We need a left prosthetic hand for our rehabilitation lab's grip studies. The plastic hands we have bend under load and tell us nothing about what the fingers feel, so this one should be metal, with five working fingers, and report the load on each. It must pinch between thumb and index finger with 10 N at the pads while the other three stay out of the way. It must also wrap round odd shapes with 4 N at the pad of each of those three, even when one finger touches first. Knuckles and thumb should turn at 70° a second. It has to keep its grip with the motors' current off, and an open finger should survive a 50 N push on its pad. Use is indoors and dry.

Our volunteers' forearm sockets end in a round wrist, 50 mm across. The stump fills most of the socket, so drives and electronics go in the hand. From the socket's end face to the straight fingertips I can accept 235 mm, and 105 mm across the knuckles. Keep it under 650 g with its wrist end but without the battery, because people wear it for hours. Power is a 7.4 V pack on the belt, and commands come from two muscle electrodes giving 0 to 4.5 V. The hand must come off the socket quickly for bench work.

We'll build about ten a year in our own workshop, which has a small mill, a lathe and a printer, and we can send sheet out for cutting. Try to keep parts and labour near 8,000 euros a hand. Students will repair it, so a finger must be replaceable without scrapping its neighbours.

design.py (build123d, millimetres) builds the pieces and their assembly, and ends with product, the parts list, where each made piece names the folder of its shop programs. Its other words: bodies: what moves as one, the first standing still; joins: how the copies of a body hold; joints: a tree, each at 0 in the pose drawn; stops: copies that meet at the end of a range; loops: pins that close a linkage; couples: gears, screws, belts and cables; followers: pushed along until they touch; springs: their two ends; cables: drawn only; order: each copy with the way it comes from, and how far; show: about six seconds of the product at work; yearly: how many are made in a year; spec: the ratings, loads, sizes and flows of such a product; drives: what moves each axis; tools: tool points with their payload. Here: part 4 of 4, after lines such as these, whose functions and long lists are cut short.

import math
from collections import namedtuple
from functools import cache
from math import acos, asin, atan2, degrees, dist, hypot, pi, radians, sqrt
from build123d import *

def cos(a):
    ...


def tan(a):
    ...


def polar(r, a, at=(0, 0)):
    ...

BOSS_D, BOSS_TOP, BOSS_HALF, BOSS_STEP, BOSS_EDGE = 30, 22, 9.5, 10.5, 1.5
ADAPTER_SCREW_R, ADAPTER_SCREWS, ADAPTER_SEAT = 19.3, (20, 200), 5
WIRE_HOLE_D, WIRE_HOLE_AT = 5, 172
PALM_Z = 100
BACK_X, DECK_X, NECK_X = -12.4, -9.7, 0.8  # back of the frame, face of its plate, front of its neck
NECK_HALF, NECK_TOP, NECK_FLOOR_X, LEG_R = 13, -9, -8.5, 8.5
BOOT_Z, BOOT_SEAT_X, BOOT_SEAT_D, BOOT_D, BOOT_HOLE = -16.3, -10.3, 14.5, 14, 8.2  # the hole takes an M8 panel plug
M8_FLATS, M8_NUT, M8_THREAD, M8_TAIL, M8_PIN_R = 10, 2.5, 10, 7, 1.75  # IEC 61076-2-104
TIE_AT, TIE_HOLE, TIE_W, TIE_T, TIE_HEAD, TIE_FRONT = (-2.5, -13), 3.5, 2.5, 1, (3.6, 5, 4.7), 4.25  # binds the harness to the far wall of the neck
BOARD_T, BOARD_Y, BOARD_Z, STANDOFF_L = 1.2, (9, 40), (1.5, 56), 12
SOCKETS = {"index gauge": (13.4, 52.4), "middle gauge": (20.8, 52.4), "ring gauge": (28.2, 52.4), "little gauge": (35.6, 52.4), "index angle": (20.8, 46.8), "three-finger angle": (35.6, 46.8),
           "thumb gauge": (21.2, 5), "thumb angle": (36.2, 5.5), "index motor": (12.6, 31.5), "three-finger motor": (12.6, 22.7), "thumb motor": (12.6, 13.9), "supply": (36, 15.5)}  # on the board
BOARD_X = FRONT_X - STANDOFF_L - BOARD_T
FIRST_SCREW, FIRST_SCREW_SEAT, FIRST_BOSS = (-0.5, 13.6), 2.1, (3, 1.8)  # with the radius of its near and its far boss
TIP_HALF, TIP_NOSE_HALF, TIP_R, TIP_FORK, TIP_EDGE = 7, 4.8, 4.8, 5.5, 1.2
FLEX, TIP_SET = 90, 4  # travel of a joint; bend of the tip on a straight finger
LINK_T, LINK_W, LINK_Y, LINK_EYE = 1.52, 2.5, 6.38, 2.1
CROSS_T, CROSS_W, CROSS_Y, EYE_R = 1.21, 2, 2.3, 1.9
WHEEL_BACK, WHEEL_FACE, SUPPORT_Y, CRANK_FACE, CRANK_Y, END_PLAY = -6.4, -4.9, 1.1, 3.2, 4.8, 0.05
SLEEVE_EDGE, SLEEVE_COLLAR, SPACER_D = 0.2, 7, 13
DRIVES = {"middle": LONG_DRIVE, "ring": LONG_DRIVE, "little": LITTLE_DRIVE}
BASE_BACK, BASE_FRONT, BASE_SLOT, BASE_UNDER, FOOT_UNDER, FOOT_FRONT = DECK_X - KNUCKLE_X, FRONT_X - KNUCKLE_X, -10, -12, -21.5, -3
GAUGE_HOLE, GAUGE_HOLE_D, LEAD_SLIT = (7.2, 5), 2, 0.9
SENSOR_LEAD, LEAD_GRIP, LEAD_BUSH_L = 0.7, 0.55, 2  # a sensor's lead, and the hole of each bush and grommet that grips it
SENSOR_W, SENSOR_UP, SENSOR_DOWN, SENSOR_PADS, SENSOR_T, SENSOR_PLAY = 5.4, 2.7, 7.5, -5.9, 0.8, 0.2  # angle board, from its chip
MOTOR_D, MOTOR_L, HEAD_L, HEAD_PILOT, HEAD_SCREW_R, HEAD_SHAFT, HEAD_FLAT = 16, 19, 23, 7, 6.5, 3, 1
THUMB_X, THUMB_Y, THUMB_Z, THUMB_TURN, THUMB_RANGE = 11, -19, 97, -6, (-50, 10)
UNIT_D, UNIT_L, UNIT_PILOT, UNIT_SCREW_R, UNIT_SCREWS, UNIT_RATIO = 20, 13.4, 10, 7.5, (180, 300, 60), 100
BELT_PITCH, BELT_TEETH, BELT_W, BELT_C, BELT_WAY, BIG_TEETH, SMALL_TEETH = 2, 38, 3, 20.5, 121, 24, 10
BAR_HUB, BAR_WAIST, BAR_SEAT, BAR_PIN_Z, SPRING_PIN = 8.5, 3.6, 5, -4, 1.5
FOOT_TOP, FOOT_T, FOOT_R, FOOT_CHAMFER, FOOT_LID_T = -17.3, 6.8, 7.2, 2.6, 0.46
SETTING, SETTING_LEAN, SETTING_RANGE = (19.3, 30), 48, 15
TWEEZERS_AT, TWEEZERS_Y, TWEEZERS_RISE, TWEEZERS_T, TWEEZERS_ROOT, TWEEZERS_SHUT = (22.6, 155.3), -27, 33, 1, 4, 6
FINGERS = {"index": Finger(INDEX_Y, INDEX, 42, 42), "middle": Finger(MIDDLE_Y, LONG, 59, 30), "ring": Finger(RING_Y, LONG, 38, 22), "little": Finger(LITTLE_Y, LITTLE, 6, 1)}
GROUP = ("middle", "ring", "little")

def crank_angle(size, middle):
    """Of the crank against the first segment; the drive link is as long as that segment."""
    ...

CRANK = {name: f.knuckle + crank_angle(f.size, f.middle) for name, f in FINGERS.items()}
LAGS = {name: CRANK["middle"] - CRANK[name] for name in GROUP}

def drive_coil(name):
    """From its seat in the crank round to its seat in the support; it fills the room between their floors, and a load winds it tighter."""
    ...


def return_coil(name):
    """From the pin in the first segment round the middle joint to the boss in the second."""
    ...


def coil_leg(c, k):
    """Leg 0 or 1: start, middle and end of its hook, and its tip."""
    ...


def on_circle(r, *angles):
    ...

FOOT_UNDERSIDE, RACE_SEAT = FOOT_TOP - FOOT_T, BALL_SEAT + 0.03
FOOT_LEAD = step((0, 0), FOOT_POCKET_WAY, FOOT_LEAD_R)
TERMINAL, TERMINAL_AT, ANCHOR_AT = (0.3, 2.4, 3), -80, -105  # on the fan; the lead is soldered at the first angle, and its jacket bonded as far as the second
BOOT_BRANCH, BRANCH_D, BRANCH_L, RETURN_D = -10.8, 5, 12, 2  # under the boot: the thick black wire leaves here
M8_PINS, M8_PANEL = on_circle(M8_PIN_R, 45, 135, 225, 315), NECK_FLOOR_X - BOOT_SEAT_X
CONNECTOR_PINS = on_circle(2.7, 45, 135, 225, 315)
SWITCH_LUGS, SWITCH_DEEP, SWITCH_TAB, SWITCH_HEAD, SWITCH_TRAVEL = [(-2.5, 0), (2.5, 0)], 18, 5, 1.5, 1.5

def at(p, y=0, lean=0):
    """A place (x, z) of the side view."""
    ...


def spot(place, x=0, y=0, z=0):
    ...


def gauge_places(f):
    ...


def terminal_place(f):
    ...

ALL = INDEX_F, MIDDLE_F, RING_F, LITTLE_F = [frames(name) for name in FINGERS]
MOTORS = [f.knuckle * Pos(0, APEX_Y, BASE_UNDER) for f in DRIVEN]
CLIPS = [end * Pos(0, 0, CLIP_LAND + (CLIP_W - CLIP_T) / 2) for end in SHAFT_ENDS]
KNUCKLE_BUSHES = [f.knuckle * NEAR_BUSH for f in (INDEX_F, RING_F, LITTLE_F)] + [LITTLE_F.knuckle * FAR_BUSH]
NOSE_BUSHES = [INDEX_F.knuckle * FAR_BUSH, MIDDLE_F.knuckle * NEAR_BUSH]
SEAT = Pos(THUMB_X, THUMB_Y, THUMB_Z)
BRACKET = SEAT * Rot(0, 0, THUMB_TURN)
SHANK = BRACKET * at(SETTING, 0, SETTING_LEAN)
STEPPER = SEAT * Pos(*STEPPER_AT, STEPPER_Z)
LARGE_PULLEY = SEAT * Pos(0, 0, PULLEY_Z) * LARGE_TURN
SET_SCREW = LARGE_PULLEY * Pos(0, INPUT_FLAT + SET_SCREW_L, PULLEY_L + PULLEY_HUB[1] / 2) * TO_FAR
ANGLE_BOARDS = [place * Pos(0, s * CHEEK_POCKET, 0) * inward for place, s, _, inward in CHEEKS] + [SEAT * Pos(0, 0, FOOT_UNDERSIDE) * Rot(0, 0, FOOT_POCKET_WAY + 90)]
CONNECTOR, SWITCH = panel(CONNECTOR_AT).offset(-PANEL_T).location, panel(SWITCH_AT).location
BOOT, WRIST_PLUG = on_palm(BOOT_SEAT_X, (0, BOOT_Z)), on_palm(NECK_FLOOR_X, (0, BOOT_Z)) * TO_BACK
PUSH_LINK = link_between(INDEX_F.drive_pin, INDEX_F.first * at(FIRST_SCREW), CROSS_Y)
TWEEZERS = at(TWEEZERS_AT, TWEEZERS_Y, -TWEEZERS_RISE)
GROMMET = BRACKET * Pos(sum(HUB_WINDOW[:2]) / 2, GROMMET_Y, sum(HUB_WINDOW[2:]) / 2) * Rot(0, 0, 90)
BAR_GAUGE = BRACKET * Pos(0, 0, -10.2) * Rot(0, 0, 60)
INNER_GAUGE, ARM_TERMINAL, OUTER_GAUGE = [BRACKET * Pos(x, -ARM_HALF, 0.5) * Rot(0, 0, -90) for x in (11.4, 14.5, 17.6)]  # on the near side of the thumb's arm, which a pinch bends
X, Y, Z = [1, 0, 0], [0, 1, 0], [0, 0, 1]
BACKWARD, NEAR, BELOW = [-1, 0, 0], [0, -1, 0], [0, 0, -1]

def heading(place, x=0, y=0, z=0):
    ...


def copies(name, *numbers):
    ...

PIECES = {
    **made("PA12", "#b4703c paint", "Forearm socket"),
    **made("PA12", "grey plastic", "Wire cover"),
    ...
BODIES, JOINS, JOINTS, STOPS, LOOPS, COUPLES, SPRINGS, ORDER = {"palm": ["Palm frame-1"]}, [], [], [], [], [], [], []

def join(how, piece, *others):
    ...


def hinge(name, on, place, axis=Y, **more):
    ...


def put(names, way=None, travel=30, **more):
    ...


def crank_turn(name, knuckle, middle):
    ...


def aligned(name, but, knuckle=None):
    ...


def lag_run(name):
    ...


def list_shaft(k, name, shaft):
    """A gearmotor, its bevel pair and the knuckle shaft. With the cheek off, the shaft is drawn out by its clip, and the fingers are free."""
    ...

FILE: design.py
def list_finger(k, name):
    f, held, title = ALL[k - 1], FINGERS[name], name.title()
    kind = f"{title} {{}}-1" if name in ("index", "little") else f"Long {{}}-{k - 1}"
    near, far, link_ = kind.format("near plate"), kind.format("far plate"), kind.format("drive link")
    if name == "little":
        tray, lid, crossed, tip, *pads = [f"{n}-1" for n in ("Little tray", "Little lid", "Little crossed link", "Little fingertip")] + ["Second pad-4", "Short pad-1", "Little tip pad-1"]
    else:
        tray, lid, crossed, tip, *pads = [f"{n}-{k}" for n in ("Second tray", "Second lid", "Crossed link", "Fingertip", "First pad", "Second pad", "Tip pad")]
    sleeve, terminal, crank_pin, plate_screw, leg, middle_pin, cross_pin, lid_screw, lid_pin, bush, tip_pin, link_pin = [f"{n}-{k}" for n in (
        "Retaining sleeve", "Gauge terminal", "Crank pin", "Plate screw", "Leg pin", "Middle joint pin", "Cross pin", "Lid screw", "Lid pin", "Joint bush", "Tip joint pin", "Tip link pin")]
    wheel = [f"Bevel gear-{k}", f"Gear hood-{k}"] if k < 3 else ["Little spacer sleeve-1" if name == "little" else "Spacer sleeve-1"]
    back_spring, gauges = f"{title} return spring-1", copies("Crank gauge", 2 * k - 1, 2 * k)
    if name == "index":
        crank_, base_, driver, stack, links = "Index crank-1", "Index base-1", "index shaft", ["Pinch cam-1"], [crossed, "Push link-1"]
        BODIES[driver] += [crank_, sleeve, *gauges, terminal, crank_pin]
    else:
        crank_, base_, driver, links = f"Sensor crank-{k - 1}", "Three-finger base-1", f"{name} crank", [crossed]
        stack = support, spring = ["Little spring support-1" if name == "little" else f"Spring support-{k - 1}", f"{title} drive spring-1"]
        BODIES["three-finger shaft"] += [sleeve, support] + wheel * (k > 2)
        BODIES[driver] = [crank_, *gauges, terminal, crank_pin]
        hinge(driver, "three-finger shaft", f.knuckle, range=[round(LAGS[name] - DRIVES[name].lag, 1), round(LAGS[name], 1)], after=lag_run(name))
        STOPS.extend({"joint": driver, "at": end, "between": [crank_, support]} for end in JOINTS[-1]["range"])
        ends = [spot(f.crank, *coil_leg(drive_coil(name), n)[-1]) for n in (0, 1)]
        SPRINGS.append({"copy": spring, "from": [driver, ends[0]], "to": ["three-finger shaft", ends[1]]})
    knuckle, middle, end, drive, cross = [f"{name} {n}" for n in ("knuckle", "middle joint", "tip joint", "drive link", "crossed link")]
    BODIES.update({knuckle: [near, far, plate_screw, leg, middle_pin, cross_pin, pads[0]], middle: [tray, lid, lid_screw, lid_pin, bush, pads[1]],
                   end: [tip, tip_pin, link_pin, pads[2]], drive: [link_], cross: [crossed]})
    join("glue", crank_, crank_pin, *gauges, terminal)
    join("press", near, leg, middle_pin, cross_pin)
    join("glue", lid, lid_pin, bush)
    join("press", tip, tip_pin, link_pin)
    for piece, pad in zip((near, tray, tip), pads):
        join("glue", piece, pad)
    hinge(knuckle, "palm", f.knuckle, range=[-held.knuckle, FLEX - held.knuckle], after=aligned(name, knuckle))
    STOPS.extend({"joint": knuckle, "at": a, "between": [near, base_]} for a in JOINTS[-1]["range"])
    hinge(middle, knuckle, f.second, range=[-held.middle, FLEX - held.middle], after=aligned(name, middle, knuckle=0 if name == "index" else 10))
    STOPS.extend({"joint": middle, "at": a, "between": [lid, cross_pin]} for a in JOINTS[-1]["range"])
    hinge(end, middle, f.tip)
    hinge(drive, driver, f.crank_pin * Pos(0, LINK_Y - LINK_T / 2, 0))
    hinge(cross, knuckle, f.cross_pin * Pos(0, CROSS_Y - CROSS_T / 2, 0))
    LOOPS.append({"between": [drive, middle], "at": spot(f.drive_pin, y=LINK_Y - LINK_T / 2), "axis": Y})
    LOOPS.append({"between": [cross, end], "at": spot(f.tip_pin, y=CROSS_Y - CROSS_T / 2), "axis": Y})
    ends = [spot(f.first * at((0, f.size.first)), *coil_leg(return_coil(name), n)[-1]) for n in (0, 1)]
    SPRINGS.append({"copy": back_spring, "from": [knuckle, ends[0]], "to": [middle, ends[1]]})
    ORDER.append({"group": f"{name} sensor", "steps": [put(crank_), put([crank_pin, terminal], Y), *[put(gauge, heading(place, x=1), 1) for gauge, place in zip(gauges, gauge_places(f))]]})
    ORDER.append({"group": f"{name} lid", "steps": [put(lid), put([bush, lid_pin], Y)]})
    ORDER.append({"group": name, "steps": [
        put(near), put(leg, NEAR), *[put(piece, Y) for piece in (*wheel, *stack, f"@{name} sensor", sleeve, tray, back_spring, *links, f"@{name} lid", lid_screw, link_, far)],
        put(plate_screw, NEAR), put([middle_pin, cross_pin], NEAR), put(tip, heading(f.tip, z=1)), put([tip_pin, link_pin], NEAR),
        put(pads[0], heading(f.first, x=1), 8), put(pads[1], heading(f.second, x=1), 8), put(pads[2], heading(f.tip, x=1), 8)]})


def fit_base(k, name, fingers, shaft, base_, cheek):
    inward, outward = (Y, NEAR) if k == 1 else (NEAR, Y)
    bearings = {f"Nose bush-{k}": NOSE_BUSHES[k - 1], **{f"Knuckle bush-{n}": KNUCKLE_BUSHES[n - 1] for n in ([1] if k == 1 else [2, 3, 4])}}
    bushes = copies("Lead bush", *[n for n, finger in enumerate(FINGERS, 1) if finger in fingers])
    join("press", base_, *bearings, *bushes)
    ORDER.append({"group": f"{name} cheek", "steps": [put(cheek), put(f"Angle board-{k}", inward)]})
    ORDER.append({"group": f"{name} drive", "steps": [put([f"Finger gearmotor-{k}", f"Finger gearmotor shaft-{k}"]), put(f"Pinion bush-{k}", Z), put(f"Bevel pinion-{k}", Z)]})
    ORDER.append({"group": f"{name} axle", "steps": [put(shaft), put(f"Shaft clip-{k}", heading(CLIPS[k - 1], x=-1), 8), put(f"Magnet-{k}", outward)]})
    ORDER.append({"group": f"{name} unit", "steps": [
        put(base_), *[put(bush, path=[heading(place, z=-4), [0, 0, 20]]) for bush, place in bearings.items()],
        put(f"@{name} drive", BELOW), put(copies("Gearmotor screw", 2 * k - 1, 2 * k), Z),
        *[put(f"@{finger}", Z) for finger in fingers], put(f"Hood screw-{k}", BELOW, 8), put(f"@{name} axle", outward, 80), put(bushes, Z, 2.5),
        put(f"@{name} cheek", outward), put(copies("Cheek screw", 2 * k - 1, 2 * k), outward)]})
    join("glue", cheek, f"Angle board-{k}")


list_shaft(1, "index", "Index shaft-1")
list_shaft(2, "three-finger", "Three-finger shaft-1")
for number, finger_name in enumerate(FINGERS, 1):
    list_finger(number, finger_name)
fit_base(1, "index", ["index"], "Index shaft-1", "Index base-1", "Near cheek-1")
fit_base(2, "three-finger", GROUP, "Three-finger shaft-1", "Three-finger base-1", "Far cheek-1")
BODIES["index push link"] = ["Push link-1"]
hinge("index push link", "index middle joint", PUSH_LINK * Pos(0, -CROSS_T / 2, 0))
LOOPS.append({"between": ["index push link", "index knuckle"], "type": "slot", "at": spot(INDEX_F.first * at(FIRST_SCREW, CROSS_Y - CROSS_T / 2)), "axis": Y, "along": heading(PUSH_LINK, z=1)})

BODIES.update({
    "thumb": ["Thumb bracket-1", "Lead grommet-1", "Arm gauge-1", "Arm gauge-2", "Gauge terminal-5", "Torque bar-1", "Bar gauge-1", "Bar pin-1", "Bracket pin-1", "Flexspline-1", "Spherical bearing ball-1", "Magnet-3", "Setting screw-1"],
    "thumb setting": ["Thumb collar-1", "Collar pad-1", "Thumb rod-1", "Rod pin-1", "Thumb tip-1", "Thumb screw-1", "Thumb pad-1"],
    "wave generator": ["Wave generator-1", "Large pulley-1", "Set screw-1"],
    "thumb rotor": ["Thumb stepper rotor-1", "Small pulley-1"],
    "switch": ["Switch button-1"], "tweezers": ["Tweezers-1"], "tweezers leg": ["Tweezers leg-1"]})
ACROSS, THUMB_OUT = heading(BRACKET, y=1), heading(BRACKET, x=1)
hinge("thumb", "palm", SEAT, Z, range=list(THUMB_RANGE))
hinge("thumb setting", "thumb", SHANK, ACROSS, range=[-SETTING_RANGE, SETTING_RANGE], holds_by=["Thumb bracket-1", "Thumb collar-1"])
hinge("wave generator", "palm", LARGE_PULLEY, Z)
hinge("thumb rotor", "palm", STEPPER, Z)
JOINTS.append({"name": "switch", "type": "slide", "on": "palm", "moves": "switch", "at": spot(SWITCH, z=SWITCH_HEAD), "axis": heading(SWITCH, z=-1), "range": [0, SWITCH_TRAVEL]})
JOINTS.append({"name": "tweezers", "type": "slide", "on": "palm", "moves": "tweezers", "at": spot(TWEEZERS), "axis": NEAR, "range": [0, 60], "loose": True})
hinge("tweezers leg", "tweezers", TWEEZERS * at((TWEEZERS_ROOT, 0.9)), range=[0, TWEEZERS_SHUT], flexes="Tweezers leg-1")
STOPS.extend({"joint": "thumb setting", "at": s * SETTING_RANGE, "between": ["Thumb collar-1", "Thumb bracket-1"]} for s in (-1, 1))
COUPLES.append({"follows": "wave generator", "drive": "thumb", "ratio": -UNIT_RATIO, "between": ["Wave generator-1", "Flexspline-1"], "unit": True})
COUPLES.append({"follows": "thumb rotor", "drive": "wave generator", "between": ["Small pulley-1", "Large pulley-1"], "belt": "Toothed belt-1"})
join("press", "Forearm socket-1", *copies("Insert", 1, 2))  # knurled, and melted in
join("press", "Wrist adapter-1", "Wrist bush-1")
join("press", "Wrist plug-1", "Cable boot-1")
join("glue", "Palm plate-1", "Palm cushion-1")
join("glue", "Strain wave housing-1", "Pulley guard-1")
join("glue", "Small pulley-1", "Thumb stepper rotor-1")
join("press", "Torque bar-1", "Bracket pin-1")
join("press", "Thumb bracket-1", "Bracket pin-1", "Lead grommet-1")
join("glue", "Thumb bracket-1", *copies("Arm gauge", 1, 2), "Gauge terminal-5")
join("glue", "Torque bar-1", "Bar pin-1", "Bar gauge-1", "Magnet-3")
join("glue", "Thumb foot-1", "Spherical bearing race-1", "Foot lid-1")
join("glue", "Foot lid-1", "Angle board-3")
join("press", "Thumb foot-1", "Lead bush-5")
join("glue", "Thumb seat-1", *copies("Foot dowel", 1, 2))
join("tie", "Cable tie-1", "Palm frame-1")
join("press", "Rod pin-1", "Thumb collar-1", "Thumb rod-1")
join("glue", "Thumb collar-1", "Collar pad-1")
join("glue", "Thumb tip-1", "Thumb pad-1")

THUMB_NEAR = heading(BRACKET, y=-1)
ORDER += [
    {"group": "foot lid", "steps": [put("Foot lid-1"), put("Angle board-3", Z)]},
    {"group": "foot", "steps": [put("Thumb foot-1"), put(["Spherical bearing race-1", "Spherical bearing ball-1"], Z), put("@foot lid", BELOW), put("Lead bush-5", Z, 4)]},
    {"group": "bracket", "steps": [put("Thumb bracket-1"), put("Lead grommet-1", ACROSS, 8), put([*copies("Arm gauge", 1, 2), "Gauge terminal-5"], THUMB_NEAR, 8)]},
    {"group": "belt drive", "steps": [put("Large pulley-1"), put("Small pulley-1", Z), put("Toothed belt-1", in_place="wound")]},
    {"group": "thumb drive", "steps": [
        put("Thumb seat-1"), put(copies("Foot dowel", 1, 2), BELOW), put(["Strain wave housing-1", "Flexspline-1", "Wave generator-1"], Z), put(copies("Housing screw", 1, 2, 3), BELOW), put("Pulley guard-1", Z),
        put(["Thumb stepper-1", "Thumb stepper rotor-1"], BELOW, 40), put(copies("Stepper screw", 1, 2), Z),
        put("@belt drive", Z), put("Set screw-1", heading(SET_SCREW, z=1), 4),
        put("Torque bar-1", BELOW), put("Bar pin-1", THUMB_OUT), put("Bar gauge-1", heading(BAR_GAUGE * Rot(0, 0, 30), x=1), 4), put("Magnet-3", BELOW),
        put("@bracket", BELOW, 70), put("Bracket pin-1", heading(BRACKET, x=-1)), put("@foot", BELOW), put("Foot screw-1", BELOW)]},
    {"group": "shank", "steps": [
        put("Thumb collar-1"), put("Thumb rod-1", heading(SHANK, z=1)), put("Rod pin-1", heading(SHANK, x=-1)), put("Thumb tip-1", heading(SHANK, z=1)), put("Thumb screw-1", THUMB_NEAR),
        put(["Collar pad-1", "Thumb pad-1"], heading(SHANK, x=-1))]},
    {"group": "palm pad", "steps": [put("Palm plate-1"), put("Palm cushion-1", X)]},
    {"group": "hand", "steps": [
        put("Palm frame-1"), put("Wrist plug-1", X), put("Wrist plug nut-1", BACKWARD), put("Cable tie-1", in_place="tied"),
        put("@three-finger unit", X, 60), put("@index unit", X, 60), put("@thumb drive", X, 60), put(copies("Frame screw", *range(1, 9)), BACKWARD),
        put("Control board-1", X), put(copies("Standoff", 1, 2, 3, 4), X),
        put("@palm pad", path=[[2.6, 0, 0], [0, 80, 0]]), put("Wire cover-1", path=[[0, 8, 0], [20, 0, 0]]), put(copies("Palm screw", 1, 2, 3, 4), X, 12), put("Wire cover screw-1", X),
        put("Near shell-1", NEAR), put("Far shell-1", Y), put("Back cover-1", BACKWARD), put(copies("Cover screw", 1, 2, 3, 4), BACKWARD),
        put("@shank", heading(SHANK, z=1), 20), put("Setting screw-1", THUMB_NEAR)]},
    put("Forearm socket-1"), put(copies("Insert", 1, 2), Z),
    put("Connector-1", heading(CONNECTOR, z=-1), 12), put("Connector nut-1", heading(CONNECTOR, z=1)),
    put(["Switch-1", "Switch button-1"], heading(SWITCH, z=1)), put("Switch nut-1", heading(SWITCH, z=-1), 22),
    put("Wrist adapter-1", Z), put(copies("Adapter screw", 1, 2), Z), put("Wrist bush-1", Z, 12),
    put("@hand", Z), put("Wrist bolt-1", NEAR, 45), put("Wrist washer-1", Y), put("Wrist nut-1", Y), put("Cable boot-1", BACKWARD), put(["Tweezers-1", "Tweezers leg-1"], NEAR, 60)]

# Supply: 7.4 V, 1.7 A at most, from an outside two-cell battery with its own protection, through the connector, the switch (which cuts the drives), the wrist plug and a 2 A fuse on the board.
# 3.3 V, 82 mA, from the board's regulator, for the controller, two converters, three Hall chips and six half bridges.
# Each stepper (0.45 A, 3.6 ohm a phase) has a DRV8847 with current limit and a four-core lead. At 6000 rpm it asks 5.7 V of back EMF and 1.5 V across winding and driver.
# The thumb's driver doubles its current for the peak, a second at a time, while the finger drives stand.
# Each finger's half bridge has a three-core lead; the thumb's two share their supply and a lead with four enamelled cores of 0.2 mm. Two ADS1115 amplify three half bridges each against half the supply.
# Each angle board has a three-core lead to an analogue input.
# Yellow and blue bring the 0 to 4.5 V of two active muscle electrodes, which are outside and fed from the battery, through a divider and filter to analogue inputs.
# There are no brakes, motor encoders or fans.
CABLES = []


def list_cable(d, colour, points, ways, moving=None):
    """The first points may lie on a moving body: (body, how many)."""
    body, count = moving or ("palm", 0)
    CABLES.append({"d": d, "finish": f"{colour} plastic", "through": [
        [body if k < count else "palm", [round(v, 2) for v in p], [round(v, 3) for v in w.normalized()]] for k, (p, w) in enumerate(zip(points, ways))]})


def cable(d, colour, *points, moving=None, upright=()):
    """It flows through its points, and runs straight down at the upright ones."""
    ways = [Vector(BELOW) if p in upright else Vector(b) - Vector(a) for a, p, b in zip(points[:1] + points, points, points[1:] + points[-1:])]
    list_cable(d, colour, points, ways, moving)


def laid_cable(d, colour, *points, moving=None):
    """It runs straight from corner to corner, and bends at a radius of three diameters."""
    points = [Vector(p) for p in points]
    runs = [(b - a).normalized() for a, b in zip(points, points[1:])]
    path = [(points[0], runs[0])]
    for p, come, go in zip(points[1:], runs, runs[1:]):
        r, half = 3 * d, come.get_angle(go) / 2
        middle = [(p + (go - come).normalized() * r * (1 / cos(half) - 1), come + go)] * (half > 20)
        path += [(p - come * r * tan(half), come), *middle, (p + go * r * tan(half), go)]
    list_cable(d, colour, *zip(*path, (points[-1], runs[-1])), moving)


def plug(name, height=4.3, along=0, over=1.2):
    """Over a socket of the control board, and into it."""
    y, z = SOCKETS[name]
    return [(BOARD_X + BOARD_T + up, y, PALM_Z + z + along) for up in (height + over, height)]


LANE_X, MOTOR_LEAD, WIRE_D = 8.2, 1.4, 1.3  # the leads cross the palm between gearmotors and palm plate
LEAD_Y, WOUND_R = CRANK_Y + 0.7, SLEEVE_COLLAR / 2 + 0.7
for k, (finger_name, f) in enumerate(zip(FINGERS, ALL)):  # a gauge lead winds on the collar as its finger closes, and rolls out into a bow between fan and far plate as it opens
    hole, lane, socket = spot(f.knuckle, *GAUGE_HOLE, BASE_UNDER), 156.3 - 0.9 * (3 - k), plug(f"{finger_name} gauge")
    anchor, slack = CRANK[finger_name] + ANCHOR_AT, radians(FLEX + crank_angle(f.size, FLEX) - CRANK[finger_name]) * WOUND_R
    fast = [spot(terminal_place(f), x=0.5), spot(f.crank * at(polar(WOUND_R + 0.6, ANCHOR_AT), LEAD_Y))]
    wound = [polar(WOUND_R + 0.4, (anchor - 220) / 2)] * (anchor > -200)
    bow = [spot(f.knuckle * at(p, LEAD_Y)) for p in (*wound, (5.2, 0.5 * slack - 6.5), (GAUGE_HOLE[0] + 0.2 * slack, 0.4 * slack - 7.5))]
    across = [(LANE_X, hole[1] + 4, lane), (LANE_X, socket[0][1] - 5, lane)] if socket[0][1] - hole[1] > 10 else [(7, (hole[1] + socket[0][1]) / 2, 154)]
    gripped = [(*hole[:2], hole[2] + LEAD_BUSH_L), hole]
    cable(SENSOR_LEAD, "white", *fast, *bow, *gripped, *across, *socket, moving=("index shaft" if k == 0 else f"{finger_name} crank", 2), upright=gripped)
cable(SENSOR_LEAD, "grey", spot(ANGLE_BOARDS[0], 0, SENSOR_PADS, 1.2), (-1.5, -41.6, 156), (2.5, -39.5, 151.5), (LANE_X, -33, 149.5), (LANE_X, -10, 149.5), (LANE_X, 14, 148.5), *plug("index angle"))
cable(SENSOR_LEAD, "grey", spot(ANGLE_BOARDS[1], 0, SENSOR_PADS, 1.2), (-1.5, 41.6, 156), (2.5, 39.5, 151.5), (6, 37.5, 148), *plug("three-finger angle"))

# The thumb's leads are gripped where they leave the foot and the bracket, and run under the wire cover to the tie. The gauge lead has a bow for the thumb's swing.
TIE_Y, TIED_X, PAD_Z = (BOSS_HALF + NECK_HALF) / 2, TIE_FRONT - SENSOR_LEAD / 2, FOOT_UNDERSIDE + SENSOR_T + 0.4
laid_cable(SENSOR_LEAD, "grey", spot(ANGLE_BOARDS[2], 0, SENSOR_PADS, SENSOR_T + 0.4), spot(SEAT, *FOOT_LEAD, PAD_Z), spot(SEAT, *FOOT_LEAD, FOOT_TOP + 2.4), (7.3, -9, 82.1), (7.3, 5, 81.5),
           (TIED_X, TIE_Y + 0.4, 82), (TIED_X, TIE_Y + 0.4, 93), (7.5, 16, 101.2), (7.5, 33, 101.2), *plug("thumb angle", over=4))
laid_cable(SENSOR_LEAD, "white", spot(BAR_GAUGE * Rot(0, 0, 30), BAR_WAIST / 2 + 0.3), spot(GROMMET, -0.6), spot(GROMMET, 4.1), (7.8, -9.6, 86.5), (5.6, -5.5, 80.3), (5.6, -1, 80.3), (5.6, 1.5, 88.4),
           (5.6, 5.8, 88.4), (5.3, 6.3, 82.5), (TIED_X, TIE_Y - 0.4, 82.5), (TIED_X, TIE_Y - 0.4, 93.5), (6, 15.5, 101.8), *plug("thumb gauge", over=4), moving=("thumb", 5))
# The arm's gauges: bonded along the bracket, and through the near mouth of its window to the bar's gauge. It turns with the thumb.
laid_cable(SENSOR_LEAD, "white", spot(ARM_TERMINAL, 0.6, 0, -1), *[spot(BRACKET, *p) for p in ((3.6, -8, -11), (3.6, 2.2, -11), (0.5, 2.2, -11))], moving=("thumb", 8))
for motor, lane, name in zip(MOTORS, (133, 127), ("index motor", "three-finger motor")):
    x, y, z = spot(motor, MOTOR_D / 2 + 0.8, 0, 4 - HEAD_L - MOTOR_L)
    cable(MOTOR_LEAD, "black", (x, y, z), (LANE_X, y + 0.5, z + 3), (LANE_X, y + 6, lane), (LANE_X, 6, lane), *plug(name))
laid_cable(MOTOR_LEAD, "black", spot(STEPPER * Rot(0, 0, BELT_WAY - 90), MOTOR_D / 2 + 0.5, 2.5, 2.5 - MOTOR_L), (6.5, 9.5, 92.5), (6.8, 8.5, 108), *plug("thumb motor", over=4.8))

HARNESS = {"black": (1, -1), "red": (-1, 1), "yellow": (-1, -1), "blue": (1, 1)}  # where each wire lies in the bundle
SWITCH_ENDS = [spot(SWITCH, *p, -SWITCH_DEEP - SWITCH_TAB) for p in SWITCH_LUGS]
CONNECTOR_ENDS = [spot(CONNECTOR, *p, -10) for p in CONNECTOR_PINS]
for k, (colour, (u, v)) in enumerate(HARNESS.items()):
    u, v, (hole_x, hole_y) = 0.7 * u, 0.7 * v, on_circle(ADAPTER_SCREW_R, WIRE_HOLE_AT)[0]
    pin = spot(WRIST_PLUG, *min(M8_PINS, key=lambda p: dist(spot(WRIST_PLUG, *p)[1:], (v, PALM_Z + BOOT_Z - u))), -M8_TAIL)
    x, socket = NECK_X + 1.4 - v, plug("supply", 6.5, 2 * k - 3, 4.2)  # from the plug, under the stepper, and up through the tie in front of the far wall
    laid_cable(WIRE_D, colour, pin, (x + 1.5, *pin[1:]), (x, TIE_Y + u, 81.7 - u), (x, TIE_Y + u, 95 - 0.4 * u), (x + 1.5, 20 + u, 107.5 - 0.4 * u), (x + 4.5, 26, socket[0][2]),
               (socket[0][0], 30.5, socket[0][2]), *socket)
    way_out = [(BOOT_SEAT_X - M8_THREAD + 1.5, v, PALM_Z + BOOT_Z - u), (-23, v, 83.2 - u), (-32.5, v, 80.1 - u),
               (-38 - u, 1 + v, 74.5), (-33, 2 + v, 70 + 2.5 * u), (-24, 2.5 + v, 67.5 + 2.5 * u), (hole_x + u, hole_y + v, 60), (hole_x + u, hole_y + v, 44)]
    if colour == "black":
        way_out[1:-2] = [spot(BOOT, BOOT_BRANCH, 0, -down) for down in (4, BRANCH_L)] + [(hole_x + u, hole_y + v, 64)]
    end = SWITCH_ENDS[1] if colour == "red" else CONNECTOR_ENDS[k]
    cable(RETURN_D if colour == "black" else WIRE_D, colour, *way_out, (-11 + u, v - 2, 33), (end[0] + 4, end[1] - 3, end[2] + 4), end)
cable(WIRE_D, "red", SWITCH_ENDS[0], (-1.5, 0.5, 11), (-6, -3, 10.5), (CONNECTOR_ENDS[1][0] + 4, *CONNECTOR_ENDS[1][1:]), CONNECTOR_ENDS[1])


def pose(thumb, index, knuckle, middle, wind_up=0):
    """The index at its two angles; the other three fingers in line, at these angles, with the shaft so far ahead of them."""
    turns = {name: crank_turn(name, knuckle, middle) for name in GROUP}
    shaft = max(turns[name] - LAGS[name] for name in GROUP) + wind_up
    values = {"thumb": thumb, "index shaft": crank_turn("index", *index), "index middle joint": index[1] - CURL, "three-finger shaft": shaft,
              **{f"{name} crank": turns[name] - shaft for name in GROUP}, **{f"{name} middle joint": middle - FINGERS[name].middle for name in GROUP}}
    return {name: round(value, 1) for name, value in values.items()}


CURL, SPREAD, OPPOSED, TOUCH = FINGERS["index"].middle, THUMB_RANGE[0], -5, 53.2  # at the last two, thumb and index knuckle bring their pads together
CAM_WAY = [(2, 1.5), (22, 30.5), (35, CURL)]  # knuckle and middle joint of the index, along the rise of its cam
OPENING = [pose(thumb, index, knuckle, 1) for thumb, index, knuckle in zip((-20, -35, SPREAD), CAM_WAY[::-1], (30, 16, 3))]
CLOSING = [pose(thumb, index, knuckle, 1) for thumb, index, knuckle in zip((-32, -20, OPPOSED), [*CAM_WAY[1:], (TOUCH, CURL)], (20, 32, 45))]
KNUCKLES_SHUT, FIST, GRIP = [pose(SPREAD, (FLEX - 2, max(middle, CURL)), FLEX - 1, middle, wind_up) for middle, wind_up in ((1, 0), (FLEX - 1, 0), (FLEX - 1, 38))]

PINCH_N, GRASP_N = 10, 4  # at the pads of index and thumb, and of each other finger
TIPS = {name: (f.tip * Pos(TIP_R, 0, f.size.tip - 6), newtons) for name, f, newtons in zip([*copies("Fingertip", 1, 2, 3), "Little fingertip-1"], ALL, (PINCH_N, *[GRASP_N] * 3))}
TIPS["Thumb tip-1"] = (SHANK * Pos(-8, 0, 66), PINCH_N)

product = {
    "name": "Five-fingered prosthetic hand with three motors",
    "yearly": 10,
    "pieces": PIECES, "bodies": BODIES, "joins": JOINS, "joints": JOINTS, "stops": STOPS, "loops": LOOPS, "couples": COUPLES, "springs": SPRINGS,
    # Rated: 3 mN m at 60% through 512:1, and at 62% through 240:1. Peak, at low speed: 4.2 mN m, and 6.7 with the thumb's doubled current.
    # The controller stops the three-finger drive when one of its gauges reads 0.3 N m; the drive springs carry that, and the dogs what an outside load adds.
    "drives": [{"joint": "index shaft", "by": ["Finger gearmotor-1", "Finger gearmotor shaft-1"], "rated": 0.9, "peak": 1.3, "speed": 70},
               {"joint": "three-finger shaft", "by": ["Finger gearmotor-2", "Finger gearmotor shaft-2"], "rated": 0.9, "peak": 1.3, "speed": 70},
               {"joint": "thumb", "by": ["Thumb stepper-1", "Thumb stepper rotor-1"], "rated": 0.45, "peak": 1, "speed": 70}],
    "tools": [{"on": name, "at": spot(place), "payload_kg": newtons / 10} for name, (place, newtons) in TIPS.items()],
    "cables": CABLES,
    "order": ORDER,
    "followers": [{"joint": "tweezers leg", "between": ["Tweezers leg-1", "Tip pad-1"], "toward": -1}],
    "show": [{"move": {"index shaft": 4}, "seconds": 0.4}, {"move": {"index shaft": 0}, "seconds": 0.3}, {"move": {"tweezers": 60}, "seconds": 0.5},
             *[{"move": move, "seconds": 0.4, "steady": True} for move in OPENING + CLOSING], {"move": pose(SPREAD, (FINGERS["index"].knuckle, CURL), 45, 1), "seconds": 0.7},
             *[{"move": move, "seconds": 0.7} for move in (KNUCKLES_SHUT, FIST, GRIP)]],
    "spec": {"grams": 565, "volts": 7.4,
             "loads": [{"on": name, "newtons": newtons, "way": heading(place, x=1 if name == "Thumb tip-1" else -1), "at": spot(place)} for name, (place, newtons) in TIPS.items() if newtons == PINCH_N]},
}
